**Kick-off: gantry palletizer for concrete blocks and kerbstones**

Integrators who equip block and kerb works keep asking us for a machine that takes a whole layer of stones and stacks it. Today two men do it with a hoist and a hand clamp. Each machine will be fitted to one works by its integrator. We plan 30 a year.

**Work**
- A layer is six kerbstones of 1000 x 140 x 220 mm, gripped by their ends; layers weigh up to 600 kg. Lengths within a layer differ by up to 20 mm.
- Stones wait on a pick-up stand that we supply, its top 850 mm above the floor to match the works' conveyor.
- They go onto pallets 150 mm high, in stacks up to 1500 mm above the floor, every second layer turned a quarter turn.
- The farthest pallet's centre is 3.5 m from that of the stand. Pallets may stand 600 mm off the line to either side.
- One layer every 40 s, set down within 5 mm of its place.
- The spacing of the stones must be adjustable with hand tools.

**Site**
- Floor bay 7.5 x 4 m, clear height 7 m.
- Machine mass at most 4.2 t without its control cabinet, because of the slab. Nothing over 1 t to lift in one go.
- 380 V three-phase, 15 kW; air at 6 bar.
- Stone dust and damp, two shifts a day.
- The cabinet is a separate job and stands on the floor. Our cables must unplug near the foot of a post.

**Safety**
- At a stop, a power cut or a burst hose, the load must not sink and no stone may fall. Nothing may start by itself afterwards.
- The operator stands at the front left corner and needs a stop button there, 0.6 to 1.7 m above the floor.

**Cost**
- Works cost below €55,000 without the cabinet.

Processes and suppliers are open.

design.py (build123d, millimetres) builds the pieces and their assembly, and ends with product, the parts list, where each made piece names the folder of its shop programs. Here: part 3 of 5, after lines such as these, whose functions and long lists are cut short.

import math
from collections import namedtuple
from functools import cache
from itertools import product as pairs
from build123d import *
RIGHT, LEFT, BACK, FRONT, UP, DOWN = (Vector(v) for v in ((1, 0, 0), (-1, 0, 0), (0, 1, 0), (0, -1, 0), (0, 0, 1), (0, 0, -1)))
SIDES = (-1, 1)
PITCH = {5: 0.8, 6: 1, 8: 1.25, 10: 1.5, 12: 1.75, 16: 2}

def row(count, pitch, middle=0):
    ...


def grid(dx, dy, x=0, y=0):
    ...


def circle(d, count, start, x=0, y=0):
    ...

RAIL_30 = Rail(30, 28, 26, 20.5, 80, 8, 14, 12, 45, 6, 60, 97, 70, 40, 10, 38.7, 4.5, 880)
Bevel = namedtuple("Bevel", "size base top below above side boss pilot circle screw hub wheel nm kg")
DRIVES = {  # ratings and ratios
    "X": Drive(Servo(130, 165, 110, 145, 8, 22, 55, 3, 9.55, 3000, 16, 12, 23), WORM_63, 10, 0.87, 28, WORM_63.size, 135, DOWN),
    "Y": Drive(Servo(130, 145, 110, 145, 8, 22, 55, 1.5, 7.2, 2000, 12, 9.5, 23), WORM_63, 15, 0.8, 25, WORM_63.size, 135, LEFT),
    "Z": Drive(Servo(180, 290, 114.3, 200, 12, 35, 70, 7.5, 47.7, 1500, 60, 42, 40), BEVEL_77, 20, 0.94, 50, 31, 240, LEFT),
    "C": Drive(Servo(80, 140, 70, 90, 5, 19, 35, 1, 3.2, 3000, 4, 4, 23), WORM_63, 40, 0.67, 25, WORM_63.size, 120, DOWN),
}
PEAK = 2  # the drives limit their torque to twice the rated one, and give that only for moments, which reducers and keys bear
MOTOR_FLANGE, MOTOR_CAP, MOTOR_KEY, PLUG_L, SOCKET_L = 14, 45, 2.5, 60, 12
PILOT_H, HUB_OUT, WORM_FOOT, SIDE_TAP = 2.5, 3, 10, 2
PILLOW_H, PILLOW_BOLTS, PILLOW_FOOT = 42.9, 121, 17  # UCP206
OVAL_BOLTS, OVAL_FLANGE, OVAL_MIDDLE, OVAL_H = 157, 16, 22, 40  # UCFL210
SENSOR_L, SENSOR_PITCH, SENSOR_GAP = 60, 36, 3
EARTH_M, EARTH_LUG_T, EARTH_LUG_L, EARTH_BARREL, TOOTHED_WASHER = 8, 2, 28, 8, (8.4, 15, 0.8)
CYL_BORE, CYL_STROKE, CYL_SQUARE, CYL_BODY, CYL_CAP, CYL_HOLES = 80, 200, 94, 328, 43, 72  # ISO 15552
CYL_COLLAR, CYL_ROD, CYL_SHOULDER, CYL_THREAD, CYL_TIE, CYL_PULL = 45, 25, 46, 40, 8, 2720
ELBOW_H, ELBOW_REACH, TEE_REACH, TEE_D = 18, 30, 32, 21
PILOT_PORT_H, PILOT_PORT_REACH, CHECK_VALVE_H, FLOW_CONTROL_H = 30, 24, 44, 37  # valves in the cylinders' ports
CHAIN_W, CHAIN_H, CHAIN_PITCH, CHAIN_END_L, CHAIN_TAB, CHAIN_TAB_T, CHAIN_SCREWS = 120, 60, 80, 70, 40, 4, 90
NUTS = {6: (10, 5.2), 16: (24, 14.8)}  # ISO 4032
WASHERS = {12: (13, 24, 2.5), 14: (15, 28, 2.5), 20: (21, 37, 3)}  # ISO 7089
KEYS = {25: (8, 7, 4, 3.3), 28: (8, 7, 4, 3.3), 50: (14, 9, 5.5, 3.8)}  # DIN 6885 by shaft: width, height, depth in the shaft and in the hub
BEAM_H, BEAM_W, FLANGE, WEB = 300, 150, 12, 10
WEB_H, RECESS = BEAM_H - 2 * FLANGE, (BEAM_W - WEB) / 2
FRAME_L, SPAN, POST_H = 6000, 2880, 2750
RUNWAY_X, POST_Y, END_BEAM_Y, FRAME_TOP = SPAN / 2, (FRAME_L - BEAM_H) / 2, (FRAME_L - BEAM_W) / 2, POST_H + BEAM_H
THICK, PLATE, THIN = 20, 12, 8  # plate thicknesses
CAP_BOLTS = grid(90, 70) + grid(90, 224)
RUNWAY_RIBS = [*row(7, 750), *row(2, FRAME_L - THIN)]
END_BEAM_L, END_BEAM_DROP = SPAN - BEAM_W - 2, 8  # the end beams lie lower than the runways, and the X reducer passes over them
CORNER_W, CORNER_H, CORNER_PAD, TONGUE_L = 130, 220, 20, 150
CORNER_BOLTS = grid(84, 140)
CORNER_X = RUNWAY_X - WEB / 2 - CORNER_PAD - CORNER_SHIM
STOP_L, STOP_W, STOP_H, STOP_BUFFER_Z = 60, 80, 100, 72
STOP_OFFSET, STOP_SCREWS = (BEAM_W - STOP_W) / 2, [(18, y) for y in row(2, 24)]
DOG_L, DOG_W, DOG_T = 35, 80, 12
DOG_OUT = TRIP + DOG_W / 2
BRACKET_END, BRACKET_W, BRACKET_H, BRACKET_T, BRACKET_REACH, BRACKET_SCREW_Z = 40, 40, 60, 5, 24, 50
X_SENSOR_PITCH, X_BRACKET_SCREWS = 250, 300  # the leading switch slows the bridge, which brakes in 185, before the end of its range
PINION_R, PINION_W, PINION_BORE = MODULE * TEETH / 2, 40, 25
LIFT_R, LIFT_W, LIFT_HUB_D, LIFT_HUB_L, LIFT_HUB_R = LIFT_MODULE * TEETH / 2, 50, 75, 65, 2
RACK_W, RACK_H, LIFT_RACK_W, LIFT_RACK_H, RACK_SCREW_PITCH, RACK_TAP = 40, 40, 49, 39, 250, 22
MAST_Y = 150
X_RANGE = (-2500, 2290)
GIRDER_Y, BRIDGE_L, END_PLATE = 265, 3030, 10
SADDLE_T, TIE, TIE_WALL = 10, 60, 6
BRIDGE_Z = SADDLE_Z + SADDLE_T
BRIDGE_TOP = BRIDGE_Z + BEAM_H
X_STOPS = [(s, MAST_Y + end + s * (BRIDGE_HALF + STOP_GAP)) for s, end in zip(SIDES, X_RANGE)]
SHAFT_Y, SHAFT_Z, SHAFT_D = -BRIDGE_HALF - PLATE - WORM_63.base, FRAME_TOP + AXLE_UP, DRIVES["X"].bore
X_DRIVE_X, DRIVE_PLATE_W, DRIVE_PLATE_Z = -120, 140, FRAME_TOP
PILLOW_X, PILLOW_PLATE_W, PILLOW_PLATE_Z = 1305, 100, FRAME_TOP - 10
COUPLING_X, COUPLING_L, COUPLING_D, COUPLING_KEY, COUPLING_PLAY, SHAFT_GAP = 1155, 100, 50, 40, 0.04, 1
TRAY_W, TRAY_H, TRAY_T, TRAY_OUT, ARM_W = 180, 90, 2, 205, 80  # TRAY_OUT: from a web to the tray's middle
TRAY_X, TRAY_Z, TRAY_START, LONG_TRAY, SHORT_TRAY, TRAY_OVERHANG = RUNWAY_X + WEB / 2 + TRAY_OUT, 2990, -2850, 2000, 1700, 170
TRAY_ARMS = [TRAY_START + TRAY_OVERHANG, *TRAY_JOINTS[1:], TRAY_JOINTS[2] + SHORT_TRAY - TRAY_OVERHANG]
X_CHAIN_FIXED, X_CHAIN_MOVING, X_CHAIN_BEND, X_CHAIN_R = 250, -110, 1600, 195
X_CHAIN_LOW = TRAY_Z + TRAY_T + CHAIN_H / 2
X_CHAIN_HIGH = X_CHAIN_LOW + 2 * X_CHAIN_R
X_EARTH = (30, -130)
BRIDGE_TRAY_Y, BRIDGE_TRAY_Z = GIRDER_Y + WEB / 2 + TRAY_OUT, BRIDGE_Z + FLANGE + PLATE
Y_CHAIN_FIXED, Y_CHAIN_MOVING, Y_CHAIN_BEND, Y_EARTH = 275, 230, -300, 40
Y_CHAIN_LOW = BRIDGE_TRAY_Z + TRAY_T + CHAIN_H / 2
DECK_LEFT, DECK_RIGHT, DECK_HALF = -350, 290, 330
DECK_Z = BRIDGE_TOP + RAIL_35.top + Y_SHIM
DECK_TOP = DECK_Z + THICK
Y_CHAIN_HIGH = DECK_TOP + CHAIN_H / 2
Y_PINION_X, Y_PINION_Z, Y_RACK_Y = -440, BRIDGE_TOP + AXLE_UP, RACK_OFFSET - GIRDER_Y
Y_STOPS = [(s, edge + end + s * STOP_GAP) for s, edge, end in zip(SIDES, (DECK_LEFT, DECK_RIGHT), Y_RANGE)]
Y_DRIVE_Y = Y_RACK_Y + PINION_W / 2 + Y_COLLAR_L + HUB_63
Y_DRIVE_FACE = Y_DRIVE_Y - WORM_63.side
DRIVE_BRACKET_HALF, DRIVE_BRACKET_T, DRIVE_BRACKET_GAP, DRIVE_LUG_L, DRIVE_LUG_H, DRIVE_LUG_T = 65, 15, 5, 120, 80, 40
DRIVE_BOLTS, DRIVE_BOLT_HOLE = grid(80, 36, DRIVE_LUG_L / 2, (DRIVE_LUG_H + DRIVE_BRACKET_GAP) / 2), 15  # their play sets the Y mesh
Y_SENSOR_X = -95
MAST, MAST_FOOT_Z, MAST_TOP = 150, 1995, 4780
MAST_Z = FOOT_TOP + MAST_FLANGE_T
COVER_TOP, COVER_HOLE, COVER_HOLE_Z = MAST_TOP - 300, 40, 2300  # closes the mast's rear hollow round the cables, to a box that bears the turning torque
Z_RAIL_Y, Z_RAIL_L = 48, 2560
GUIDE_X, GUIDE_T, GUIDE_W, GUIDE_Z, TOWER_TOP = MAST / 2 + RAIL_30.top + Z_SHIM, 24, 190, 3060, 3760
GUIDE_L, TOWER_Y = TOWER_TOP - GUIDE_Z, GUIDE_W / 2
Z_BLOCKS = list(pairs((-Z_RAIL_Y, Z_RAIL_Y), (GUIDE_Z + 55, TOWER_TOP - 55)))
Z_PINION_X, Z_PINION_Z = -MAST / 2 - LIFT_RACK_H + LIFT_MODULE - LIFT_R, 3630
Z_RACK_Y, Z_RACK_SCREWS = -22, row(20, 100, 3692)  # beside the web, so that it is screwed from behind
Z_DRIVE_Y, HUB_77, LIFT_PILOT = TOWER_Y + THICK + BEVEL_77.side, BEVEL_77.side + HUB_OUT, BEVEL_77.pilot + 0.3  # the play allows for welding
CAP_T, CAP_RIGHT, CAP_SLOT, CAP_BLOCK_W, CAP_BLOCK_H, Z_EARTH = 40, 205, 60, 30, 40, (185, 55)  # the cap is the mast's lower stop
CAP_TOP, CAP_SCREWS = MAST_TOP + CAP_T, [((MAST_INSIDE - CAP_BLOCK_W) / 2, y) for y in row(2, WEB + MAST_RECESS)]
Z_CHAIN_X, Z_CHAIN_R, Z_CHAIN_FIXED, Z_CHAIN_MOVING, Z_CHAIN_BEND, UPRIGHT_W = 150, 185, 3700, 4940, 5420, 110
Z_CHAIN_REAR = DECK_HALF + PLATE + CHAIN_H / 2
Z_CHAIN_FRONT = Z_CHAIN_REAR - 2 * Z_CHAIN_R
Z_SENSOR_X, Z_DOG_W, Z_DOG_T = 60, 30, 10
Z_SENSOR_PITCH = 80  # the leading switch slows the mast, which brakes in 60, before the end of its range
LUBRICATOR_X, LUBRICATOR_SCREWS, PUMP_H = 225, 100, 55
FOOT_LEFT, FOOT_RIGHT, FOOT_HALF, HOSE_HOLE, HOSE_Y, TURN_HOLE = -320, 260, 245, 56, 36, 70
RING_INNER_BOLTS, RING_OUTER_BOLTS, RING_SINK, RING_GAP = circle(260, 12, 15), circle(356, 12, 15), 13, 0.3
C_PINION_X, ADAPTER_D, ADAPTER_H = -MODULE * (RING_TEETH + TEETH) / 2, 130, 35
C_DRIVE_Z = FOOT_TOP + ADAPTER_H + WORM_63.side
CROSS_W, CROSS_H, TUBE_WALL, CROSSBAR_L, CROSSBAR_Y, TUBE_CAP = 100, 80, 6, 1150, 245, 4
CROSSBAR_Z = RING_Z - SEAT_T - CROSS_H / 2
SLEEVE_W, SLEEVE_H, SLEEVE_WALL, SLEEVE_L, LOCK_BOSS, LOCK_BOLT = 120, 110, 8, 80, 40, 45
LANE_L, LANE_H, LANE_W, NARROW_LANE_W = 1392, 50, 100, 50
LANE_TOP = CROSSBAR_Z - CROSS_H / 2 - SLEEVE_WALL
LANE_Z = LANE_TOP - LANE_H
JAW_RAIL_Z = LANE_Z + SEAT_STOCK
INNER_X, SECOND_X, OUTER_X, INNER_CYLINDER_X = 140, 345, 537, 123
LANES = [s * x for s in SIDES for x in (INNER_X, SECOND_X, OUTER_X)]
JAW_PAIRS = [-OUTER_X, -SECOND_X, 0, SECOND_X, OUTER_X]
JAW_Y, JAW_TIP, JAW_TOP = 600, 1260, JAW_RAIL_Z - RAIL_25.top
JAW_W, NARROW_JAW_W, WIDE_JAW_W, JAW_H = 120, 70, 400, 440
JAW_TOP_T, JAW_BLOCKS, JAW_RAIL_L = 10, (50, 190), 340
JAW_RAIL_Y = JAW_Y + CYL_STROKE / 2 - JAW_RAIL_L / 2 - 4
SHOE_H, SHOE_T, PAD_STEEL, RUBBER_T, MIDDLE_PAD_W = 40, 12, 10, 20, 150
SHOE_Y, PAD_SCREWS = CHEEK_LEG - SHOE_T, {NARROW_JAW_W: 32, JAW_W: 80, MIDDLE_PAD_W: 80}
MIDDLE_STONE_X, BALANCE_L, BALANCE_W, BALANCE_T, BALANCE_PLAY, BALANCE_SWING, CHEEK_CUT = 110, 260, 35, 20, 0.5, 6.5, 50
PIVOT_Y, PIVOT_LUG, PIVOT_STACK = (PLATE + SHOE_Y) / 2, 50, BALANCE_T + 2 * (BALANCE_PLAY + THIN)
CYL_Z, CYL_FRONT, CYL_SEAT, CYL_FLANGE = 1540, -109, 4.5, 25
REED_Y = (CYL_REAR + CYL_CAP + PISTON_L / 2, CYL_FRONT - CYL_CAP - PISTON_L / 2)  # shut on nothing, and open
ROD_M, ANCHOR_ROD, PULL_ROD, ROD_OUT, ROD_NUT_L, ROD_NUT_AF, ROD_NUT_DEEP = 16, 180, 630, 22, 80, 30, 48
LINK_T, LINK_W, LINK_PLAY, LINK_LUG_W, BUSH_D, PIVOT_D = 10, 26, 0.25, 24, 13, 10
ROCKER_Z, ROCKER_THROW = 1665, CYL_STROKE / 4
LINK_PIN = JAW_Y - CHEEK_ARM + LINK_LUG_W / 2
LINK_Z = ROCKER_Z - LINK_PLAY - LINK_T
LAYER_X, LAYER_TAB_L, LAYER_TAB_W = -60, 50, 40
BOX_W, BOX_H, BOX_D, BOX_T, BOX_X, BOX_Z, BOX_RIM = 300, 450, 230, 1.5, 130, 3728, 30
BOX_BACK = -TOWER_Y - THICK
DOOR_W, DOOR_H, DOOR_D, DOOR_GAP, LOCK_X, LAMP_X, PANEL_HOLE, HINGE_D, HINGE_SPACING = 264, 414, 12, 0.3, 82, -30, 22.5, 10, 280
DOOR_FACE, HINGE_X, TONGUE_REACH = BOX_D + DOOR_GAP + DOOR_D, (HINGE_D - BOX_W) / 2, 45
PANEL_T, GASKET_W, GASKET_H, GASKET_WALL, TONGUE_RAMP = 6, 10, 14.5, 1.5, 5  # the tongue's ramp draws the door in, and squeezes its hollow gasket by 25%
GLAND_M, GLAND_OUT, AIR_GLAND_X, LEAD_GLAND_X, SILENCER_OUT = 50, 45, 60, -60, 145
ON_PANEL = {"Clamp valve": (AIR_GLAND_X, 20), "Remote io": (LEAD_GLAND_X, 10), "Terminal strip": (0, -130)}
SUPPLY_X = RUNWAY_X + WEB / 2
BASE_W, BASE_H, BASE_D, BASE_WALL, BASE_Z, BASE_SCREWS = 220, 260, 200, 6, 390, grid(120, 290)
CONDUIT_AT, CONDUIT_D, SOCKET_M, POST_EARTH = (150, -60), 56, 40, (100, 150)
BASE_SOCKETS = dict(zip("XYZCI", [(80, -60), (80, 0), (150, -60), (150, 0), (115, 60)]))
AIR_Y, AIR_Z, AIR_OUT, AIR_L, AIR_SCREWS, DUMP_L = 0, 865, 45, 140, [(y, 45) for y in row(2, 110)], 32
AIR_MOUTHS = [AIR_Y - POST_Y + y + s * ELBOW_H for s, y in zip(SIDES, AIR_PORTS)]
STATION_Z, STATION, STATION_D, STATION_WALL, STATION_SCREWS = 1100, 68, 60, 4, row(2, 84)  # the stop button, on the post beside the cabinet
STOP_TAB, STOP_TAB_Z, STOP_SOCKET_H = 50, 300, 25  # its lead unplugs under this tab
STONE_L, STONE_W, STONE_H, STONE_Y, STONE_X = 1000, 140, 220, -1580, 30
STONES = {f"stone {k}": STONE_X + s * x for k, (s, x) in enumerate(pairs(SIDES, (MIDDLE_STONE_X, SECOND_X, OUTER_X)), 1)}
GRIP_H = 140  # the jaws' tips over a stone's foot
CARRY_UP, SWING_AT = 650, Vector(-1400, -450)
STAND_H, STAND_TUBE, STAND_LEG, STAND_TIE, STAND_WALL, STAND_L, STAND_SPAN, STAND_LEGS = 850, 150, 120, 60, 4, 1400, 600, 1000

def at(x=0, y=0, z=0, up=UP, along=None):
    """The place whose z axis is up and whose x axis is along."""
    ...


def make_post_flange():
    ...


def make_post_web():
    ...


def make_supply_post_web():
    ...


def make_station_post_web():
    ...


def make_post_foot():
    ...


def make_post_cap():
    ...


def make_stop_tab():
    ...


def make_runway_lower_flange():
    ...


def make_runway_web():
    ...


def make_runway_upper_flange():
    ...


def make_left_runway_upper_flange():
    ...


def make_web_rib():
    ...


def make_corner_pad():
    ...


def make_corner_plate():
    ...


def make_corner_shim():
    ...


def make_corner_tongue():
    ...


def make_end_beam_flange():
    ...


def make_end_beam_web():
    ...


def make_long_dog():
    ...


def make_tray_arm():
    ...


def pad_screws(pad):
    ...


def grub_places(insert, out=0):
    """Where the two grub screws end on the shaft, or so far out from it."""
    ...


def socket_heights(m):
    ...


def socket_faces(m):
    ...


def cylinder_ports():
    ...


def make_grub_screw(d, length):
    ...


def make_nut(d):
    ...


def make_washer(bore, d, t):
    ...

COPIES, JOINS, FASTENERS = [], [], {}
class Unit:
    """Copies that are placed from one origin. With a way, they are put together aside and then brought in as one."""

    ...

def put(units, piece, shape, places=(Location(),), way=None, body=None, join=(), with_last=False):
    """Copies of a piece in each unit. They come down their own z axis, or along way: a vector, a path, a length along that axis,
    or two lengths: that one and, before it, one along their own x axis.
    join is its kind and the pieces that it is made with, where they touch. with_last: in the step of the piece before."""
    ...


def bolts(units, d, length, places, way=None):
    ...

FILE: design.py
def grub_screws(unit, d, length, places, body):
    FASTENERS[f"Grub screw M{d}x{length}"] = {"bought": f"ISO4026 M{d}x{length}"}
    return put(unit, f"Grub screw M{d}x{length}", make_grub_screw(d, length), places, length + 5, body)


def insert_grubs(unit, insert, rings, body):
    return grub_screws(unit, insert.grub, insert.grub_l, [ring * p for ring in rings for p in grub_places(insert, insert.grub_l)], body)


def nuts(units, d, places, way=None, **words):
    FASTENERS[f"Nut M{d}"] = {"bought": f"ISO4032 M{d}"}
    return put(units, f"Nut M{d}", make_nut(d), places, way, **words)


def washers(units, d, places, way=10):
    FASTENERS[f"Washer M{d}"] = {"bought": f"ISO7089 M{d}"}
    return put(units, f"Washer M{d}", make_washer(*WASHERS[d]), places, way)


def raised(places, by):
    return [place * Pos(0, 0, by) for place in places]


def key_at(shaft, z):
    return [at(shaft / 2 - KEYS[shaft][2], 0, z, RIGHT, UP)]


def tab_screws(end):
    return [end * Pos(-CHAIN_TAB / 2, y, CHAIN_TAB_T) for y in row(2, CHAIN_SCREWS)]


def bracket_screws(bracket, pitch):
    return [bracket * at(BRACKET_T, y, BRACKET_SCREW_Z, RIGHT) for y in row(2, pitch)]


def bracket_sensors(bracket, pitch, tip):
    return [bracket * Pos(BRACKET_REACH, y, tip - bracket.position.Z) for y in row(3, pitch)]


def stop_screws(stop, outward):
    return [Plane((stop * Pos(x, y, -FLANGE)).position, outward, DOWN).location for x, y in STOP_SCREWS]


def motor_place(axis):
    d = DRIVES[axis]
    return REDUCER_AT[axis] * at(d.offset, d.face, 0, BACK, d.sockets)


def plug_places(axis):
    m = DRIVES[axis].servo
    return [motor_place(axis) * at(x, 0, z, RIGHT) for x, z in zip(socket_faces(m), socket_heights(m))]


def motor_screws(axis):
    return [motor_place(axis) * Pos(x, y, MOTOR_FLANGE) for x, y in circle(DRIVES[axis].servo.circle, 4, 45)]


REDUCER_AT = {
    "X": at(X_DRIVE_X, SHAFT_Y, SHAFT_Z, LEFT, FRONT),
    "Y": at(Y_PINION_X, Y_DRIVE_Y, Y_PINION_Z, BACK, LEFT),
    "Z": at(Z_PINION_X, Z_DRIVE_Y, Z_PINION_Z, FRONT, RIGHT),
    "C": at(C_PINION_X, 0, C_DRIVE_Z, DOWN, LEFT),
}
EARTH_AT = {
    "frame": at(SUPPLY_X, POST_EARTH[0] - POST_Y, POST_EARTH[1], RIGHT, DOWN),
    "bridge": at(BRIDGE_L / 2 + X_EARTH[0], X_CHAIN_MOVING + X_EARTH[1], X_CHAIN_HIGH - CHAIN_H / 2),
    "carriage": at(Y_CHAIN_MOVING + CHAIN_TAB / 2, DECK_HALF + Y_EARTH, DECK_TOP),
    "mast": at(*Z_EARTH, CAP_TOP, UP, FRONT),
    "base box": at(SUPPLY_X + BASE_WALL, BASE_SCREWS[2][0] - POST_Y, BASE_Z + BASE_SCREWS[2][1], RIGHT, BACK),
}
CYLINDERS = [(s * x, s * jaw) for s in SIDES for x, jaw in ((INNER_CYLINDER_X, 0), (SECOND_X, SECOND_X), (OUTER_X, OUTER_X))]  # its place, its pair of jaws
HEADERS = [(-430, 1905, 1850), (-560, 1865, LANE_TOP + 25)]  # the hose that shuts and the one that opens: y, height of the middle tee and of the others


def pair_name(x):
    return f"pair {JAW_PAIRS.index(x) + 1}"


# ---- Cables
def route(body, *corners, radius=60):
    """Points and directions along straight runs with rounded corners."""
    origin = Vector(0, 0 if body == "frame" else MAST_Y, 0)
    p = [origin + Vector(c) for c in corners]
    ways = [(b - a).normalized() for a, b in zip(p, p[1:])]
    points = [(p[0], ways[0])]
    for k, (u, v) in enumerate(zip(ways, ways[1:]), 1):
        room = min((p[k] - p[j]).length / (1 if j in (0, len(p) - 1) else 2) for j in (k - 1, k + 1))
        back = min(radius * math.tan(math.radians(u.get_angle(v)) / 2), room)
        points += [(p[k] - u * back, u), (p[k] + v * back, v)]
    points.append((p[-1], ways[-1]))
    return [(body, point, way) for k, (point, way) in enumerate(points) if not k or (point - points[k - 1][0]).length > 2]


def beside(points, offset):
    return [(body, point + Vector(offset), way) for body, point, way in points]


def backward(points):
    return [(body, point, -way) for body, point, way in points[::-1]]


def cable(d, finish, *runs):
    return {"d": d, "finish": finish, "through": [[body, [round(v, 1) for v in point], [round(v, 3) for v in way]] for run in runs for body, point, way in run]}


def chains(out=0):
    """The middle lines of the X, Y and Z drag chains, or lines so far outside them."""
    low, high, r = X_CHAIN_LOW - out, X_CHAIN_HIGH + out, X_CHAIN_R + out
    x = route("frame", (TRAY_X, X_CHAIN_FIXED + 20, low), (TRAY_X, X_CHAIN_BEND + r, low), (TRAY_X, X_CHAIN_BEND + r, high), (TRAY_X, X_CHAIN_BEND, high), radius=r)
    x += route("bridge", (TRAY_X, X_CHAIN_MOVING + CHAIN_END_L, high), (TRAY_X, X_CHAIN_MOVING + 20, high))
    low, high = Y_CHAIN_LOW - out, Y_CHAIN_HIGH + out
    r = (high - low) / 2
    y = route("bridge", (Y_CHAIN_FIXED - 20, BRIDGE_TRAY_Y, low), (Y_CHAIN_BEND - r, BRIDGE_TRAY_Y, low), (Y_CHAIN_BEND - r, BRIDGE_TRAY_Y, high), (Y_CHAIN_BEND, BRIDGE_TRAY_Y, high), radius=r)
    y += route("carriage", (Y_CHAIN_MOVING - CHAIN_END_L, BRIDGE_TRAY_Y, high), (Y_CHAIN_MOVING - 20, BRIDGE_TRAY_Y, high))
    rear, front, r = Z_CHAIN_REAR + out, Z_CHAIN_FRONT - out, Z_CHAIN_R + out
    z = route("carriage", (Z_CHAIN_X, rear, Z_CHAIN_FIXED + 20), (Z_CHAIN_X, rear, Z_CHAIN_FIXED + CHAIN_END_L))
    z += route("mast", (Z_CHAIN_X, rear, Z_CHAIN_BEND), (Z_CHAIN_X, rear, Z_CHAIN_BEND + r), (Z_CHAIN_X, front, Z_CHAIN_BEND + r), (Z_CHAIN_X, front, Z_CHAIN_MOVING + 20), radius=r)
    return x, y, z


def crossbars(line, across):
    """One line that crosses the chain once a link, and turns inside its side bands."""
    links = []
    for (body, a, way), (next_body, b, _) in zip(line, line[1:]):
        run = Edge.make_line(a, b) if way.get_angle(b - a) < 1 else Edge.make_tangent_arc(a, way, b)
        count = round(run.length / CHAIN_PITCH)
        links += [(body if 2 * k < count else next_body, run.position_at((k + 0.5) / count)) for k in range(count)]
    return [(body, point + across * ((-1) ** k * s * CHAIN_W / 4), across * (-1) ** k) for k, (body, point) in enumerate(links) for s in SIDES]

def wiring():
    black, red, grey = "black rubber", "#e8281c plastic", "dark grey plastic"
    base_top, (conduit_x, conduit_y) = BASE_Z + BASE_H / 2, (SUPPLY_X + CONDUIT_AT[0], CONDUIT_AT[1] - POST_Y)
    post = route("frame", (conduit_x, conduit_y, base_top + 20), (conduit_x, conduit_y, 680), (conduit_x, -2985, 950), (conduit_x, -2925, 2100), (conduit_x, -2935, 2650),
                 (1630, -2960, 3095), (TRAY_X, -2500, X_CHAIN_LOW), (TRAY_X, X_CHAIN_FIXED - 200, X_CHAIN_LOW), radius=190)
    x_chain, y_chain, z_chain = chains()
    chain_exit = (TRAY_X, -200, X_CHAIN_HIGH), (TRAY_X, -330, X_CHAIN_HIGH), (TRAY_X, -330, 3290)
    over_bridge = route("bridge", *chain_exit, (1580, 0, 3290), (1580, BRIDGE_TRAY_Y, 3290), (1400, BRIDGE_TRAY_Y, Y_CHAIN_LOW), (Y_CHAIN_FIXED + 80, BRIDGE_TRAY_Y, Y_CHAIN_LOW))
    to_x_motor = route("bridge", chain_exit[0], (TRAY_X, -280, X_CHAIN_HIGH), (1530, -330, 3460), (1430, -368, 3450), (1270, -368, 3270), (1150, -368, 3120), (40, -368, 3120), (40, -420, 3240))
    to_carriage = x_chain + over_bridge + y_chain
    y_exit, deck = ((300, BRIDGE_TRAY_Y, Y_CHAIN_HIGH), (400, BRIDGE_TRAY_Y, Y_CHAIN_HIGH)), DECK_TOP + 80
    behind = DECK_HALF + BRACKET_REACH  # clear of the Z reducer
    along_deck = route("carriage", *y_exit, (400, 295, deck), (75, 295, deck), (15, behind, deck + 30), (-150, behind, deck + 30))
    up_z_chain = (400, Z_CHAIN_REAR, deck + 20), (Z_CHAIN_X, Z_CHAIN_REAR, deck + 20), (Z_CHAIN_X, Z_CHAIN_REAR, Z_CHAIN_FIXED - 40)
    over_cap = CAP_TOP + 55
    down_mast = route("mast", (Z_CHAIN_X, Z_CHAIN_FRONT, Z_CHAIN_MOVING - 5), (Z_CHAIN_X, Z_CHAIN_FRONT, over_cap), (0, HOSE_Y, over_cap), (0, HOSE_Y, MAST_TOP), (0, HOSE_Y, 2400), radius=50)
    box_top, gland_y = BOX_Z + BOX_H / 2, BOX_BACK - GLAND_OUT

    def into_box(x):
        """Round the corner of the mast's cap, which comes down beside it."""
        return route("carriage", (335, 40, deck + 100), (335, 40, box_top), (335, gland_y, box_top + 140), (BOX_X + x, gland_y, box_top + 140), (BOX_X + x, gland_y, box_top - 60), radius=70)

    def from_socket(name, offset):
        x, y = SUPPLY_X + BASE_SOCKETS[name][0], BASE_SOCKETS[name][1] - POST_Y
        return beside(route("frame", (x, y, base_top - BASE_H + 14), (x, y, BASE_Z - 70), (conduit_x, conduit_y, BASE_Z + 70), (conduit_x, conduit_y, base_top - 10)) + post, (*offset[:2], 0))

    def to_plug(body, plug, *corners):
        return route(body, *corners, (plug * Pos(0, 0, PLUG_L + 70)).position, (plug * Pos(0, 0, PLUG_L)).position)

    def to_io(offset):
        x, z = ON_PANEL["Remote io"]
        return beside(into_box(x), offset) + route("carriage", (BOX_X + x + 3 * offset[0], gland_y + offset[1], BOX_Z + z + 70), (BOX_X + x + 3 * offset[0], gland_y + offset[1], BOX_Z + z + 50))

    def in_box(*corners, radius=30):
        """Corners across, up and out from the middle of the valve box's back."""
        return route("carriage", *[(BOX_X + x, BOX_BACK - out, BOX_Z + z) for x, z, out in corners], radius=radius)

    def barrel(lug, out=30):
        return [(EARTH_AT[lug] * Pos(EARTH_LUG_L + x, 0, EARTH_BARREL / 2 + 0.5)).position for x in (out, 0)]

    def to_lug(body, *corners):
        return route(body, *corners, *barrel(body), radius=25)

    def valve_port(k):
        x, z = ON_PANEL["Clamp valve"]
        return route("carriage", (BOX_X + x + 28 * k, gland_y, BOX_Z + z + 60), (BOX_X + x + 28 * k, gland_y, BOX_Z + z + 30))

    band, bar, out = 28, 10, []
    for s in SIDES:
        for edge, skin, across in zip(chains(s * (CHAIN_H - band) / 2), chains(s * (CHAIN_H - bar) / 2), (RIGHT, BACK, RIGHT)):
            out += [cable(band, "black plastic", beside(edge, across * (t * (CHAIN_W - band) / 2))) for t in SIDES]
            out.append(cable(bar, "black plastic", crossbars(skin, across)))
    out.append(cable(CONDUIT_D, "black plastic", post))

    # Power with brake pair, and encoder, for each servo
    lays = iter([(x, y, y) for x, y in circle(32, 8, 0)])
    for axis, power in (("X", 12), ("Y", 10), ("Z", 16), ("C", 9)):
        for d, plug in zip((power, 8), plug_places(axis)):
            lay = next(lays)
            shared, tail = {
                "X": (x_chain + to_x_motor, lambda: to_plug("bridge", plug, (60, -440, 3280))),
                "Y": (to_carriage + along_deck, lambda: to_plug("carriage", plug, (-200, behind, deck + 30), (-325, behind, deck + 30), (-325, 60, deck + 70))),
                "Z": (to_carriage + along_deck, lambda: to_plug("carriage", plug, (-190, behind, deck + 30), (-350, behind, deck + 30), (-350, 300, 3980))),
                "C": (to_carriage + route("carriage", *y_exit, *up_z_chain) + z_chain + down_mast, lambda: to_plug("mast", plug, (0, HOSE_Y, 2380), (0, HOSE_Y, COVER_HOLE_Z), (0, 150, COVER_HOLE_Z), (-100, 200, 2290))),
            }[axis]
            out.append(cable(d, black, from_socket(axis, lay), beside(shared, lay), tail()))

    # Earth: the frame to the cabinet and the base box, and a lead of its own to bridge, carriage and mast
    earth, y = "#7fb51e plastic", POST_EARTH[0] - POST_Y
    out.append(cable(8, earth, to_lug("frame", (2000, y, THICK + 5), (SUPPLY_X + 60, y, THICK + 5), (SUPPLY_X + 4.5, y, 60))))
    out.append(cable(6, earth, route("frame", *barrel("base box", 20)[::-1], (SUPPLY_X + 12, y + 28, POST_EARTH[1]), (SUPPLY_X + 12, y + 28, POST_EARTH[1] - 60), *barrel("frame"), radius=18)))
    for lay, shared, tail in (
        ((10, 0, 0), x_chain, to_lug("bridge", chain_exit[0], (TRAY_X, X_CHAIN_MOVING + X_EARTH[1], X_CHAIN_HIGH - 15))),
        ((-10, 0, 0), to_carriage, to_lug("carriage", y_exit[0], (350, BRIDGE_TRAY_Y, Y_CHAIN_HIGH), (350, DECK_HALF + Y_EARTH, DECK_TOP + 10))),
        ((0, 10, 10), to_carriage + route("carriage", *y_exit, *up_z_chain) + z_chain, to_lug("mast", (Z_CHAIN_X + 20, Z_CHAIN_FRONT, Z_CHAIN_MOVING - 20), (Z_EARTH[0], -8, over_cap))),
    ):
        out.append(cable(6, earth, from_socket("I", lay), beside(shared, lay), tail))

    # 24 V and field bus to the valve box's fused terminals; switches and sensors
    to_box = route("carriage", *y_exit, (400, 295, deck), (335, 200, deck), (335, 40, deck), (335, 40, deck + 80))
    strip_z = ON_PANEL["Terminal strip"][1]
    to_strip = in_box((LEAD_GLAND_X, 150, GLAND_OUT), (-125, 100, GLAND_OUT), (-125, -195, GLAND_OUT), (-30, -195, 35), (-30, strip_z - 22.5, 35))
    out.append(cable(10, black, from_socket("I", (0, 0, 0)), to_carriage, to_box, into_box(LEAD_GLAND_X), to_strip))
    lays = iter([(x, y, y) for x, y in circle(22, 13, 0)])
    for wide, y, high in zip(row(3, X_SENSOR_PITCH), row(3, SENSOR_PITCH), row(3, Z_SENSOR_PITCH)):
        lay, x, z = next(lays), BRIDGE_L / 2 + BRACKET_REACH, FRAME_TOP + SENSOR_GAP + SENSOR_L
        out.append(cable(5, grey, from_socket("I", lay), beside(x_chain, lay), route("bridge", *chain_exit, (x, wide, 3240), (x, wide, z))))
        x, z = Y_SENSOR_X + y, BRIDGE_TOP + SENSOR_GAP + SENSOR_L
        out.append(cable(5, grey, route("carriage", (x, behind, z), (x, behind, deck), (15, behind, deck), (75, 295, deck), (335, 295, deck), (335, 40, deck), (335, 40, deck + 80), radius=30), to_io(next(lays))))
        rear, z = MAST / 2 + Z_DOG_T + SENSOR_GAP + SENSOR_L, Z_PINION_Z + high
        out.append(cable(5, grey, route("carriage", (Z_SENSOR_X, rear, z), (Z_SENSOR_X, 200, z), (335, 200, deck), (335, 40, deck), (335, 40, deck + 80), radius=30), to_io(next(lays))))
    out.append(cable(5, grey, route("carriage", (LUBRICATOR_X + 35, 0, DECK_TOP + 35), (335, 0, DECK_TOP + 35), (335, 40, deck + 80), radius=30), beside(into_box(LEAD_GLAND_X), next(lays)),
                     in_box((LEAD_GLAND_X, 140, 55), (-130, 100, 60), (-130, -65, 60), (10, -65, 30), (10, strip_z + 22.5, 30), radius=20)))
    to_clamp = route("carriage", (335, 40, deck + 80), (335, 40, deck), (335, 250, deck), *up_z_chain) + z_chain + down_mast + route("mast", (0, HOSE_Y, 2300), (0, HOSE_Y, MAST_FOOT_Z))
    lay = next(lays)
    out.append(cable(5, grey, backward(to_io(lay)), beside(to_clamp, lay), route("clamp", (0, 0, 1890), (0, 0, 1830), (LAYER_X, 0, 1830), (LAYER_X, 0, LANE_Z - 20 + SENSOR_L), radius=25)))
    for y in REED_Y:
        lay, x = next(lays), INNER_CYLINDER_X - CYL_SQUARE / 2
        out.append(cable(4, grey, backward(to_io(lay)), beside(to_clamp, lay), route("clamp", (10, 0, 1890), (10, 0, 1760)), route(f"{pair_name(0)} front jaw", (20, y, 1640), (20, y, CYL_Z), (x - 1, y, CYL_Z), radius=25)))
    x, z = ON_PANEL["Remote io"]
    for ends in ([(BOX_X + x, gland_y, BOX_Z + z - 50), (BOX_X + x, gland_y, BOX_Z - 75), (BOX_X + ON_PANEL["Clamp valve"][0] + s, gland_y, BOX_Z - 90), (BOX_X + ON_PANEL["Clamp valve"][0] + s, gland_y, BOX_Z + ON_PANEL["Clamp valve"][1] - 80)] for s in row(3, 28)):
        out.append(cable(5, grey, route("carriage", *ends, radius=15)))
    out.append(cable(8, grey, route("carriage", (BOX_X + x + 30, gland_y + 10, BOX_Z + z - 50), (BOX_X + x + 30, gland_y + 10, BOX_Z + strip_z + 22.5))))
    for x in row(2, 6):  # the lamp's two cores hang in a loop at the hinge
        lamp = DOOR_FACE - 40
        out.append(cable(2, grey, in_box((LAMP_X + x, 0, lamp), (LAMP_X + x, 0, 175), (x - 105, -20, 205), (x - 105, -190, 190), (x - 90, -190, 110), (x - 60, -70, 100), (x - 10, -70, 30), (x - 10, strip_z + 22.5, 30), radius=20)))
    x, plug_x, top = -SUPPLY_X - STATION_D / 4, -SUPPLY_X - STOP_TAB / 2, STOP_TAB_Z + THIN + STOP_SOCKET_H  # the stop button's lead to its socket, and from the plug to the cabinet
    out.append(cable(6, grey, route("frame", (x - STATION_WALL, -POST_Y, STATION_Z - 11), (x, -POST_Y, STATION_Z - STATION / 2), (x, -POST_Y, top + 120), (plug_x, -POST_Y, top + 60), (plug_x, -POST_Y, top), radius=25)))
    out.append(cable(6, grey, route("frame", (plug_x, -POST_Y, STOP_TAB_Z - PLUG_L), (plug_x, -POST_Y, THICK + 4), (-2000, -POST_Y, THICK + 4), radius=25)))

    # Grease: steel pipes from the pump to the upper Z blocks, and to just over the Y and Z pinions; their clips are left off
    pump, edge = DECK_TOP + PUMP_H, TOWER_TOP + 4
    for s in SIDES:
        x, block = GUIDE_X - 12, Z_BLOCKS[1][1] + RAIL_30.block_l / 2
        out.append(cable(6, "zinc steel", route("carriage", (LUBRICATOR_X - 28, s * 31, pump), (LUBRICATOR_X - 28, s * 31, edge + 8), (x, s * Z_RAIL_Y, edge + 8), (x, s * Z_RAIL_Y, block), radius=18)))
        y = s * (TOWER_Y + THICK / 2)
        to_pinion = [(Z_PINION_X, y, edge), (Z_PINION_X, Z_RACK_Y, edge), (Z_PINION_X, Z_RACK_Y, Z_PINION_Z + LIFT_R + 10)] if s > 0 else [
            (-95, y, edge), (-240, y, 3700), (-240, y, 3590), (-330, Y_RACK_Y, 3590), (Y_PINION_X, Y_RACK_Y, 3590), (Y_PINION_X, Y_RACK_Y, Y_PINION_Z + PINION_R + 9)]
        out.append(cable(6, "zinc steel", route("carriage", (LUBRICATOR_X + 28, s * 31, pump), (LUBRICATOR_X + 28, s * 31, edge), (LUBRICATOR_X + 28, y, edge), *to_pinion, radius=18)))

    # Air: from the works' main through the air unit to the valve, and from there two hoses to the tees and cylinders
    x, (in_y, out_y), z = SUPPLY_X + AIR_OUT, AIR_MOUTHS, AIR_Z - ELBOW_REACH + 20
    out.append(cable(16, red, route("frame", (x, in_y, z), (x, in_y, 640), (1700, in_y, 600), (1700, in_y, 8), (2000, in_y, 8))))
    up_post = route("frame", (x, out_y, z), (x, out_y, 670), (1545, -2880, 670), (1545, -3050, 670), (1550, -3040, 1500), (1560, -2940, 1750), (1650, -2900, 1950), (1650, -2985, 2550), (1690, -2960, 3080), (1700, -2500, X_CHAIN_LOW), (1700, -100, X_CHAIN_LOW), radius=150)
    out.append(cable(16, red, up_post, beside(to_carriage + to_box + into_box(AIR_GLAND_X), (0, 8, 14)), valve_port(0)))
    strap = [(1520, -2994), (1538, -3052), (1568, -3048), (1632, -2965), (1615, -2920), (1570, -2922), (1520, -2986)]  # a tie holds conduit and hose to the post
    out.append(cable(4, "black plastic", route("frame", *[(x, y, 1500) for x, y in strap], radius=20)))
    x, z = ON_PANEL["Clamp valve"]
    out.append(cable(16, red, in_box((x, z, BOX_T + PANEL_T + 60), (x, z, SILENCER_OUT), (x, BOX_H / 2 - 10, SILENCER_OUT), radius=55)))
    for s, (y, high, low), port in zip(SIDES, HEADERS, cylinder_ports()):
        lay = (s * 9, -6, -10)
        out.append(cable(16, red, backward(valve_port(s)), beside(backward(into_box(AIR_GLAND_X)) + to_clamp, lay),
                         route("clamp", (s * 9, 0, 1880), (s * 12, 0, 1700), (s * 12, y + 60, 1700), (0, y, 1780), (0, y, high - TEE_REACH + 20), radius=50)))

        def to_port(x, jaw, *corners):
            side = math.copysign(1, x)
            gap, port_y, port_z, (_, last_y, _) = x - side * 88, CYL_FRONT + port, CYL_Z + CYL_SQUARE / 2 + ELBOW_H, corners[-1]
            return route("clamp", *corners, (gap, last_y, low), (gap, last_y, 1730), radius=40) + route(
                f"{pair_name(jaw)} front jaw", (gap, port_y - 70, port_z + 20), (gap, port_y, port_z), (x - side * 10, port_y, port_z), radius=40)

        arch = [(0, high), (55, high), (INNER_X - 55, low), (INNER_X + 55, low), ((INNER_X + SECOND_X) / 2, low + 30), (SECOND_X - 55, low)]
        left, right = (to_port(side * OUTER_X, side * OUTER_X, *[(side * x, y, z) for x, z in arch]) for side in SIDES)
        out.append(cable(12, red, backward(left), right[1:]))
        for side, (tee, x, jaw) in pairs(SIDES, ((INNER_X, INNER_CYLINDER_X, 0), (SECOND_X, SECOND_X, SECOND_X))):
            out.append(cable(12, red, to_port(side * x, side * jaw, (side * tee, y + 12, low), (side * tee, y + 75, low))))
        for tee, branch in [(Vector(0, y, high), DOWN)] + [(Vector(side * x, y, low), BACK) for side, x in pairs(SIDES, (INNER_X, SECOND_X))]:
            out += [cable(TEE_D, "black plastic", route("clamp", tee + a * TEE_REACH, tee + b * TEE_REACH)) for a, b in ((LEFT, RIGHT), (Vector(), branch))]
    for x, jaw in CYLINDERS:  # the opening air of each cylinder unlocks its check valve
        side, z, (front, rear) = math.copysign(1, x), CYL_Z + CYL_SQUARE / 2 + PILOT_PORT_H, [CYL_FRONT + port for port in cylinder_ports()]
        out.append(cable(4, red, route(f"{pair_name(jaw)} front jaw", (x + side * 12, front, z), (x + side * 40, front, z), (x + side * 40, rear, z), (x + side * 12, rear, z), radius=14)))
    return out


# ---- The words of product
def thread(male, d, pitch, start, end):
    return {"male": male, "d": d, "pitch": pitch, "from": [*Vector(start)], "to": [*Vector(end)]}


def taps(d, places, way, deep, pitch=None):
    return [thread(False, d, pitch or PITCH[d], p, Vector(p) + way * deep) for p in places]


def bought(name, material, finish, grams, threads=()):
    return {"bought": name, "material": material, "finish": finish, "grams": round(grams, 1), **({"threads": [*threads]} if threads else {})}


def made(material, finish, *names):
    return {name: {"folder": name.lower().replace(" ", "_"), "material": material, "finish": finish} for name in names}


def guide_pieces(axis, rail, length, finish="ground steel"):
    name = f"profile rail and carriage {rail.size}, standard, {length} long, {rail.kn} kN"
    holes = taps(rail.screw, [(x, y, rail.top) for x, y in grid(rail.holes, rail.holes)], DOWN, rail.deep)
    return {f"{axis} rail": bought(name, "bearing steel", "ground steel", rail.kg_m * length), f"{axis} rail block": bought(name, "bearing steel", finish, rail.block_g, holes)}


def rack_piece(module, teeth, grams_per_mm, start, screws):
    length = teeth * math.pi * module
    name = f"rack module {module}, {length:.0f} long, teeth induction hardened and ground, back soft and tapped M10"
    return bought(name, "steel C45", "blackened steel", grams_per_mm * length, taps(10, [(x - start, 0) for x in screws], UP, RACK_TAP))


def pad_pieces(size, width):
    name = f"rubber-metal rail {SHOE_H} x {PAD_STEEL + RUBBER_T}, natural rubber vulcanised on steel, {width} long, tapped M8"
    return {f"{size} pad plate": bought(name, "steel", "zinc steel", 0.0077 * width * SHOE_H * PAD_STEEL, taps(8, pad_screws(width), UP, PAD_STEEL)),
            f"{size} pad": bought(name, "rubber NR", "#c9b56a rubber", 0.0011 * width * SHOE_H * RUBBER_T)}


def reducer_input(axis):
    return f"{axis} reducer {'input' if isinstance(DRIVES[axis].reducer, Bevel) else 'worm'}"


def drive_pieces(axis):
    d = DRIVES[axis]
    m, w = d.servo, d.reducer
    servo = f"AC servo motor {m.kw} kW, {m.nm} N m, {m.rpm} rpm, 380 V, frame {m.frame}, with {m.brake} N m spring brake and multi-turn absolute encoder"
    bevel = isinstance(w, Bevel)
    kind = f"helical-bevel gear reducer size {w.size}, {w.nm} N m" if bevel else f"worm gear reducer size {w.size}"
    reducer = f"{kind}, {d.ratio}:1, keyed hollow shaft {d.bore}, keyed input for servo frame {m.frame}"
    sockets = [thread(True, size, 1, (x, 0, z), (x + SOCKET_L, 0, z)) for size, x, z in zip((m.plug, 17), socket_faces(m), socket_heights(m))]
    holes = [t for s in SIDES for t in taps(w.screw, [(x, y, s * w.side) for x, y in circle(w.circle, 8, 22.5)], DOWN * s, SIDE_TAP * w.screw)]
    holes += taps(m.screw, [(d.offset + x, d.face, z) for x, z in circle(m.circle, 4, 45)], FRONT, MOTOR_FLANGE)
    case_g, input_g, wheel_g = (766, 32, 198) if bevel else (576, 90, 330)  # to the kilogram of the unit
    return {
        f"{axis} servo flange": bought(servo, "aluminium", "bright aluminium", 70 * m.kg),
        f"{axis} servo housing": bought(servo, "aluminium", "black paint", 140 * m.kg, sockets[:1]),
        f"{axis} servo stator": bought(servo, "electrical steel and copper", "copper", 400 * m.kg),
        f"{axis} servo brake": bought(servo, "steel", "blackened steel", 120 * m.kg),
        f"{axis} servo encoder": bought(servo, "aluminium", "black paint", 30 * m.kg, sockets[1:]),
        f"{axis} servo rotor": bought(servo, "steel and magnets", "bright steel", 240 * m.kg),
        f"{axis} reducer case": bought(reducer, "cast iron" if bevel else "aluminium", "silver paint", case_g * w.kg, holes),
        f"{axis} reducer cap": bought(reducer, "steel", "black paint", 4 * w.kg),
        reducer_input(axis): bought(reducer, "case-hardening steel", "ground steel", input_g * w.kg),
        f"{axis} reducer wheel": bought(reducer, *(("case-hardening steel", "ground steel") if bevel else ("bronze on iron", "bronze")), wheel_g * w.kg),
    }


def joint(name, kind, on, body, place, axis, limits=None):
    return {"name": name, "type": kind, "on": on, "moves": body, "at": [*(Vector(place) + BACK * MAST_Y)], "axis": [*axis], **({"range": [*limits]} if limits else {})}


def rocker_x(pair):
    return pair or INNER_X


def jaw_joints(x):
    name, x = pair_name(x), rocker_x(x)
    rod = (INNER_CYLINDER_X if x == INNER_X else x, CYL_FRONT - CYL_CAP / 2, CYL_Z)
    return [
        joint(f"{name} front jaw", "slide", "clamp", f"{name} front jaw", (x, JAW_BLOCKS[0] - JAW_Y, JAW_TOP), FRONT, (0, CYL_STROKE / 2)),
        joint(f"{name} grip", "slide", f"{name} front jaw", f"{name} rear jaw", rod, BACK, (0, CYL_STROKE)),
        joint(f"{name} rocker", "hinge", "clamp", f"{name} rocker", (x, 0, ROCKER_Z + LINK_T / 2), DOWN),
        *[joint(f"{name} {end} link", "hinge", f"{name} rocker", f"{name} {end} link", (x - s * ROCKER_THROW, -s * ROCKER_THROW, LINK_Z + LINK_T / 2), UP) for s, end in zip(SIDES, ("front", "rear"))],
    ]


def named(piece, body):
    return next(c.name for c in COPIES if c.piece == piece and c.body == body)


def drive(axis, joint_name, lever, speed):
    """lever: what turns the reducer's torque into the joint's force or torque."""
    d = DRIVES[axis]
    rated = d.servo.nm * d.ratio * d.efficiency * lever
    return {"joint": joint_name, "by": [f"{axis} servo stator-1", f"{axis} servo rotor-1"], "rated": round(rated), "peak": round(PEAK * rated), "speed": speed, "brake": True}


def grip(opening):
    return {f"{pair_name(x)} grip": opening for x in JAW_PAIRS}


def carried(turn, lift):
    """The robot's axes with the layer in the jaws, and where that puts the stones."""
    middle = SWING_AT + (Vector(STONE_X, STONE_Y) - SWING_AT).rotate(Axis.Z, turn)
    robot = {"X travel": middle.Y - MAST_Y, "Y travel": middle.X, "Z lift": STAND_H + GRIP_H - JAW_TIP + lift, "C turn": turn}
    return {**robot, **{f"{stone}.{word}": value for stone in STONES for word, value in (("slide", lift), ("turn", turn))}}


if __name__ == "__main__":
    machine = Unit("machine", body="frame")
    posts = [Unit(f"post {k}", machine, Pos(s * RUNWAY_X, t * POST_Y), UP * 100) for k, (s, t) in enumerate(((1, -1), (1, 1), (-1, 1), (-1, -1)), 1)]
    runways = [Unit(f"{name} runway", machine, Pos(s * RUNWAY_X, 0, POST_H), UP * 100, side=s) for s, name in zip(SIDES, ("left", "right"))]
    end_beams = [Unit(f"{name} end beam", machine, Pos(0, s * END_BEAM_Y, POST_H), BACK * (s * 200)) for s, name in zip(SIDES, ("front", "rear"))]
    supply = Unit("supply", machine, at(SUPPLY_X, -POST_Y, 0, RIGHT))
    air = Unit("air unit", supply, Pos(AIR_Y, AIR_Z), UP * 100)
    stand = Unit("stand", machine, Pos(STONE_X, STONE_Y), UP * 100)
    station = Unit("stop station", machine, at(-SUPPLY_X, -POST_Y, STATION_Z, LEFT, FRONT))
    stones = [Unit(name, machine, at(x, STONE_Y, STAND_H), body=name) for name, x in STONES.items()]
    bridge = Unit("on the bridge", machine, Pos(0, MAST_Y), body="bridge")
    girders = Unit("bridge", bridge, way=UP * 150)
    stubs = [Unit(f"{name} stub", bridge, at(s * (COUPLING_X + SHAFT_GAP), SHAFT_Y, SHAFT_Z, RIGHT * s, FRONT), RIGHT * (s * 400), "cross shaft") for s, name in zip(SIDES, ("left", "right"))]
    stub_ends = [Unit("stub end", bridge, at(s * (COUPLING_X + SHAFT_GAP), SHAFT_Y, SHAFT_Z, RIGHT * s, FRONT), body="cross shaft") for s in SIDES]
    shafts = [Unit(f"{name} shaft", bridge, at(s * SHAFT_GAP, SHAFT_Y, SHAFT_Z, RIGHT * s, FRONT), RIGHT * (s * far), "cross shaft") for s, name, far in zip(SIDES, ("drive", "right"), (220, 70))]
    carriage = Unit("on the carriage", bridge, body="carriage")
    tower = Unit("carriage", carriage, way=UP * 500)
    y_drive = Unit("Y drive", carriage, way=UP * 250)
    y_shaft = Unit("Y shaft", y_drive, at(Y_PINION_X, Y_DRIVE_Y, Y_PINION_Z, FRONT, LEFT), FRONT * 130, "Y shaft")
    mast = Unit("on the mast", carriage, body="mast")
    lifted = Unit("mast with its drive", mast, way=DOWN * 1800)
    column = Unit("mast", lifted, way=UP * 100)
    c_drive = Unit("C drive", lifted, way=UP * 160)
    c_shaft = Unit("C shaft", c_drive, REDUCER_AT["C"], DOWN * 130, "C shaft")
    c_pinion = Unit("C pinion", lifted, REDUCER_AT["C"], body="C shaft")
    z_drive = Unit("Z drive", carriage, way=BACK * 300)
    z_shaft = Unit("Z shaft", z_drive, REDUCER_AT["Z"], FRONT * 220, "Z shaft")
    cap = Unit("mast cap", mast, way=UP * 50)
    box = Unit("valve box", carriage, at(BOX_X, BOX_BACK, BOX_Z, FRONT), FRONT * 50)
    in_box = Unit("in the valve box", carriage, at(BOX_X, BOX_BACK, BOX_Z, FRONT))
    door = Unit("door", in_box, Pos(0, 0, DOOR_FACE), [BACK * 16, LEFT * 7.5, UP * 60])
    clamp = Unit("clamp", mast, way=DOWN * 150, body="clamp")
    spider = Unit("clamp frame", clamp, way=UP * 100)
    sliders = [Unit(f"{pair_name(x)} lane", clamp, Pos(x, 0), RIGHT * math.copysign(680 - abs(x), x), x=x) for x in (-SECOND_X, SECOND_X, -OUTER_X, OUTER_X)]
    jaws = [Unit(f"{pair_name(x)} {end} jaw", clamp, Pos(x, s * JAW_Y) * Rot(0, 0, 90 + s * 90), BACK * (s * 350), f"{pair_name(x)} {end} jaw", width={0: WIDE_JAW_W, SECOND_X: JAW_W, OUTER_X: NARROW_JAW_W}[abs(x)],
                 lanes=[0] if x else [-INNER_X, INNER_X], cheek=(NARROW_JAW_W if abs(x) == OUTER_X else JAW_W) / 2) for x in JAW_PAIRS for s, end in zip(SIDES, ("front", "rear"))]
    narrow_jaws, full_jaws = [j for j in jaws if j.width == NARROW_JAW_W], [j for j in jaws if j.width > NARROW_JAW_W]
    wide_front, wide_rear = [j for j in jaws if j.width == WIDE_JAW_W]
    rigid_jaws = [j for j in full_jaws if j is not wide_front]
    pivots = Unit("pivots", wide_front, Pos(0, PIVOT_Y, JAW_TIP + SHOE_H / 2))
    balance = Unit("balance bar", pivots, way=BACK * 70, body="balance bar")
    swivels = [Unit(f"{name} swivel shoe", pivots, Pos(s * MIDDLE_STONE_X, 0), BACK * 80, f"{name} swivel shoe") for s, name in zip(SIDES, ("left", "right"))]
    pivot_pins = [Unit("pivot pin", pivots, Pos(x, 0, PIVOT_STACK / 2), body=u.body) for x, u in zip(row(3, MIDDLE_STONE_X), (swivels[0], wide_front, swivels[1]))]
    shoe_at = lambda u: [at(0, SHOE_Y - PIVOT_Y, 0, BACK)] if u in swivels else [at(x, SHOE_Y, JAW_TIP + SHOE_H / 2, BACK) for x in u.lanes]
    middle_shoe = at(0, SHOE_Y, JAW_TIP + SHOE_H / 2, BACK)
    pad_at = lambda u: raised(shoe_at(u), SHOE_T)
    behind_shoe = lambda shoes, pad: [place * at(x, y, 0, DOWN, BACK) for place in shoes for x, y in pad_screws(pad)]
    lugs = lambda way: [at(0, 0, z - THIN / 2, UP, way) for z in row(2, PIVOT_STACK - THIN)]
    cheeks = lambda u, short: [at(x - THIN / 2, 0, JAW_TIP, RIGHT) for lane_x in u.lanes for x in row(2, 2 * u.cheek - THIN, lane_x) if short == (u is wide_front and abs(x) < INNER_X)]
    rockers = [Unit(f"{pair_name(x)} rocker", clamp, Pos(rocker_x(x), 0, ROCKER_Z) * Rot(0, 0, 45), DOWN * 30, f"{pair_name(x)} rocker") for x in JAW_PAIRS]
    links = [Unit(f"{pair_name(x)} {end} link", clamp, at(rocker_x(x) - s * ROCKER_THROW, -s * ROCKER_THROW, LINK_Z, UP, Vector(ROCKER_THROW, LINK_PIN + ROCKER_THROW) * s), DOWN * 30, f"{pair_name(x)} {end} link",
                  rocker=f"{pair_name(x)} rocker", jaw=f"{pair_name(x)} {end} jaw") for x in JAW_PAIRS for s, end in zip(SIDES, ("front", "rear"))]
    pins = [Unit("link pins", clamp, clamp.place.inverse() * link.place * at(0, 0, LINK_T + LINK_PLAY, DOWN), rocker=link.rocker, jaw=link.jaw) for link in links]
    rods = [Unit("rods", clamp, Pos(x, 0, CYL_Z), body=f"{pair_name(pair)} front jaw", rear=f"{pair_name(pair)} rear jaw") for x, pair in CYLINDERS]
    cylinders = [Unit(f"cylinder {k}", clamp, at(x, CYL_FRONT, CYL_Z, BACK, LEFT), [BACK * 25, DOWN * 330], f"{pair_name(pair)} front jaw", rear=f"{pair_name(pair)} rear jaw", side=math.copysign(1, x)) for k, (x, pair) in enumerate(CYLINDERS, 1)]
    nut_h, grip_end = NUTS[ROD_M][1], CYL_FRONT + CYL_SHOULDER + ROD_NUT_L

    post_bolts = [at(s * RUNWAY_X + x, t * POST_Y + y, POST_H + FLANGE, UP, RIGHT * x) for s, t in pairs(SIDES, SIDES) for x, y in CAP_BOLTS]
    x_stops = [(at(side * (RUNWAY_X + STOP_OFFSET), y, FRAME_TOP, UP, BACK * s), RIGHT * side) for side in SIDES for s, y in X_STOPS]
    y_stops = [(at(x, s * (GIRDER_Y + STOP_OFFSET), BRIDGE_TOP, UP, RIGHT * s), BACK * s) for s, x in Y_STOPS]
    y_lugs = [at(x, s * (GIRDER_Y + STOP_OFFSET), BRIDGE_TOP + STOP_BUFFER_Z, RIGHT * s, UP) for s, x in zip(SIDES, (DECK_LEFT, DECK_RIGHT))]
    pillows = [at(s * PILLOW_X, SHAFT_Y + PILLOW_H, SHAFT_Z, FRONT, UP) for s in SIDES]
    pillow_bolts = [p * Pos(x, 0, PILLOW_FOOT) for p in pillows for x in row(2, PILLOW_BOLTS)]
    pillow_rings = [at(s * PILLOW_X, SHAFT_Y, SHAFT_Z, LEFT * s, FRONT) for s in SIDES]
    oval = at(Z_PINION_X, BOX_BACK, Z_PINION_Z, FRONT, UP)
    oval_ring = oval * Pos(0, 0, OVAL_MIDDLE)
    side_gussets = [at(x - s * PLATE / 2, s * MAST / 2, MAST_Z, RIGHT * s, BACK * s) for s in SIDES for x in row(2, MAST - PLATE)]
    ring_bolts = [at(x, y, MAST_Z, UP, BACK * y) for x, y in RING_INNER_BOLTS]
    x_fixed, x_moving = at(TRAY_X, X_CHAIN_FIXED, TRAY_Z + TRAY_T, UP, BACK), at(TRAY_X, X_CHAIN_MOVING, X_CHAIN_HIGH - CHAIN_H / 2, UP, BACK)
    y_fixed, y_moving = at(Y_CHAIN_FIXED, BRIDGE_TRAY_Y, BRIDGE_TRAY_Z + TRAY_T, UP, LEFT), at(Y_CHAIN_MOVING, BRIDGE_TRAY_Y, DECK_TOP, UP, LEFT)
    z_fixed, z_moving = (at(Z_CHAIN_X, y - CHAIN_H / 2, z, BACK, UP) for y, z in ((Z_CHAIN_REAR, Z_CHAIN_FIXED), (Z_CHAIN_FRONT, Z_CHAIN_MOVING)))
    x_bracket, y_bracket = at(BRIDGE_L / 2, 0, BRIDGE_Z + TIE / 2 - BRACKET_SCREW_Z), at(Y_SENSOR_X, DECK_HALF, DECK_Z + THICK / 2 - BRACKET_SCREW_Z, UP, BACK)
    x_sensors, y_sensors = bracket_sensors(x_bracket, X_SENSOR_PITCH, FRAME_TOP + SENSOR_GAP), bracket_sensors(y_bracket, SENSOR_PITCH, BRIDGE_TOP + SENSOR_GAP)
    z_sensors = [at(Z_SENSOR_X, MAST / 2 + Z_DOG_T + SENSOR_GAP, z, BACK) for z in row(3, Z_SENSOR_PITCH, Z_PINION_Z)]
    under = lambda bracket, pitch: [bracket * at(BRACKET_REACH, y, 0, DOWN, BACK) for y in row(3, pitch)]
    couplings = [at(x, SHAFT_Y, SHAFT_Z, RIGHT * math.copysign(1, x), FRONT) for x in row(3, COUPLING_X)]
    drive_bolts = [at(DECK_LEFT + x, Y_DRIVE_FACE - DRIVE_BRACKET_T, DECK_TOP + z, FRONT) for x, z in DRIVE_BOLTS]

    beam_ends = [at(s * CROSSBAR_L / 2, t * CROSSBAR_Y, CROSSBAR_Z, RIGHT * s) for s, t in pairs(SIDES, SIDES)]
    port_at = lambda k: lambda u: [at(0, CYL_SQUARE / 2, cylinder_ports()[k], BACK, RIGHT * u.side)]
    studs = [(u, EARTH_AT[u.body]) for u in (machine, bridge, carriage, mast)]
    silencer = at(AIR_GLAND_X, BOX_H / 2, SILENCER_OUT, BACK)
    jaw_rails = [at(x, s * JAW_RAIL_Y, JAW_RAIL_Z, DOWN, BACK) for x in LANES for s in SIDES]
    sleeves = [at(0, s * CROSSBAR_Y, LANE_TOP + SLEEVE_H / 2, RIGHT) for s in SIDES]
    lane_ends = lambda x: [at(x, s * LANE_L / 2, LANE_Z + LANE_H / 2, BACK * s) for s in SIDES]
    on_panel = {name: Pos(x, z, BOX_T + PANEL_T) for name, (x, z) in ON_PANEL.items()}
    hinges = [at(HINGE_X, z, BOX_D + HINGE_D / 2, BACK) for z in row(2, HINGE_SPACING)]
    glands = [at(x, BOX_H / 2, GLAND_OUT, BACK) for x in (AIR_GLAND_X, LEAD_GLAND_X)]
    X, Y, Z, C = DRIVES.values()

    assembly = Compound(children=[
        # Posts, runways and end beams: fillet welds all round
        *put(posts, "Post foot", make_post_foot()),  # Post foot
        *put(posts[0], "Supply post web", make_supply_post_web(), [at(-WEB / 2, 0, POST_H / 2, RIGHT, UP)], UP * 50, join=("weld", "Post foot")),  # Supply post web
        *put(posts[1:3], "Post web", make_post_web(), [at(-WEB / 2, 0, POST_H / 2, RIGHT, UP)], UP * 50, join=("weld", "Post foot")),  # Post web
        *put(posts[3], "Station post web", make_station_post_web(), [at(-WEB / 2, 0, POST_H / 2, RIGHT, UP)], UP * 50, join=("weld", "Post foot")),  # Station post web
        *put(posts, "Post flange", make_post_flange(), [at(0, s * WEB_H / 2, POST_H / 2, BACK * s, UP) for s in SIDES], join=("weld", "Post foot", "Post web", "Supply post web", "Station post web")),  # Post flange
        *put(posts, "Post cap", make_post_cap(), [at(0, 0, POST_H - THICK, UP, BACK)], join=("weld", "Post flange", "Post web", "Supply post web", "Station post web")),  # Post cap
        *put(posts[3], "Stop tab", make_stop_tab(), [at(-WEB / 2, 0, STOP_TAB_Z, UP, LEFT)], LEFT * 90, join=("weld", "Station post web")),  # Stop tab
        *put(runways, "Runway lower flange", make_runway_lower_flange(), [at(along=BACK)]),  # Runway lower flange
        *put(runways, "Runway web", make_runway_web(), [at(-WEB / 2, 0, BEAM_H / 2, RIGHT)], UP * 50, join=("weld", "Runway lower flange")),  # Runway web
        *put(runways[0], "Left runway upper flange", make_left_runway_upper_flange(), [at(0, 0, BEAM_H - FLANGE, UP, BACK)], UP * 50, join=("weld", "Runway web")),  # Left runway upper flange
        *put(runways[1], "Runway upper flange", make_runway_upper_flange(), [at(0, 0, BEAM_H - FLANGE, UP, BACK)], UP * 50, join=("weld", "Runway web")),  # Runway upper flange
        *put(runways, "Web rib", make_web_rib(), lambda u: [at(u.side * WEB / 2, y + THIN / 2, BEAM_H / 2, FRONT, RIGHT * u.side) for y in RUNWAY_RIBS], lambda u: RIGHT * (u.side * 90), join=("weld", "Runway web", "Runway lower flange", "Runway upper flange", "Left runway upper flange")),  # Web rib
        *put(runways, "Corner pad", make_corner_pad(), lambda u: [at(-u.side * WEB / 2, s * END_BEAM_Y, BEAM_H / 2, LEFT * u.side) for s in SIDES], 90, join=("weld", "Runway web")),  # Corner pad
        *put(runways[1], "Tray arm", make_tray_arm(), [at(WEB / 2, y, TRAY_Z - PLATE - POST_H) for y in TRAY_ARMS], RIGHT * 90, join=("weld", "Runway web")),  # Tray arm
        *put(runways[1], "Long dog", make_long_dog(), [at(BEAM_W / 2, MAST_Y + end + s * (DOG_OUT + X_SENSOR_PITCH / 2), BEAM_H - DOG_T) for s, end in zip(SIDES, X_RANGE)], join=("weld", "Runway upper flange")),  # Long dog
        *washers(machine, 20, post_bolts, (10, 80)),  # Washer M20
        *bolts(machine, 20, 35, raised(post_bolts, WASHERS[20][2]), (40, 80)),  # Bolt M20x35
        *put(end_beams, "End beam web", make_end_beam_web(), [at(0, WEB / 2, BEAM_H / 2 - END_BEAM_DROP, FRONT)]),  # End beam web
        *put(end_beams, "End beam flange", make_end_beam_flange(), [at(0, 0, BEAM_H / 2 - END_BEAM_DROP + s * WEB_H / 2, UP * s) for s in SIDES], join=("weld", "End beam web")),  # End beam flange
        *put(end_beams, "Corner tongue", make_corner_tongue(), [at(s * (CORNER_X - PLATE - TONGUE_L / 2), WEB / 2, BEAM_H / 2, BACK) for s in SIDES], 90, join=("weld", "End beam web")),  # Corner tongue
        *put(end_beams, "Corner plate", make_corner_plate(), [at(s * (CORNER_X - PLATE), 0, BEAM_H / 2, RIGHT * s) for s in SIDES], join=("weld", "Corner tongue")),  # Corner plate
        *[copy for t in SIDES for copy in put(machine, "Corner shim", make_corner_shim(), [at(s * CORNER_X, t * END_BEAM_Y, POST_H + BEAM_H / 2, RIGHT * s) for s in SIDES], BACK * (t * 150))],  # Corner shim
        *bolts(machine, 16, 30, [at(s * (CORNER_X - PLATE), t * END_BEAM_Y + y, POST_H + BEAM_H / 2 + z, LEFT * s, BACK * y) for s, t in pairs(SIDES, SIDES) for y, z in CORNER_BOLTS], (120, 80)),  # Bolt M16x30
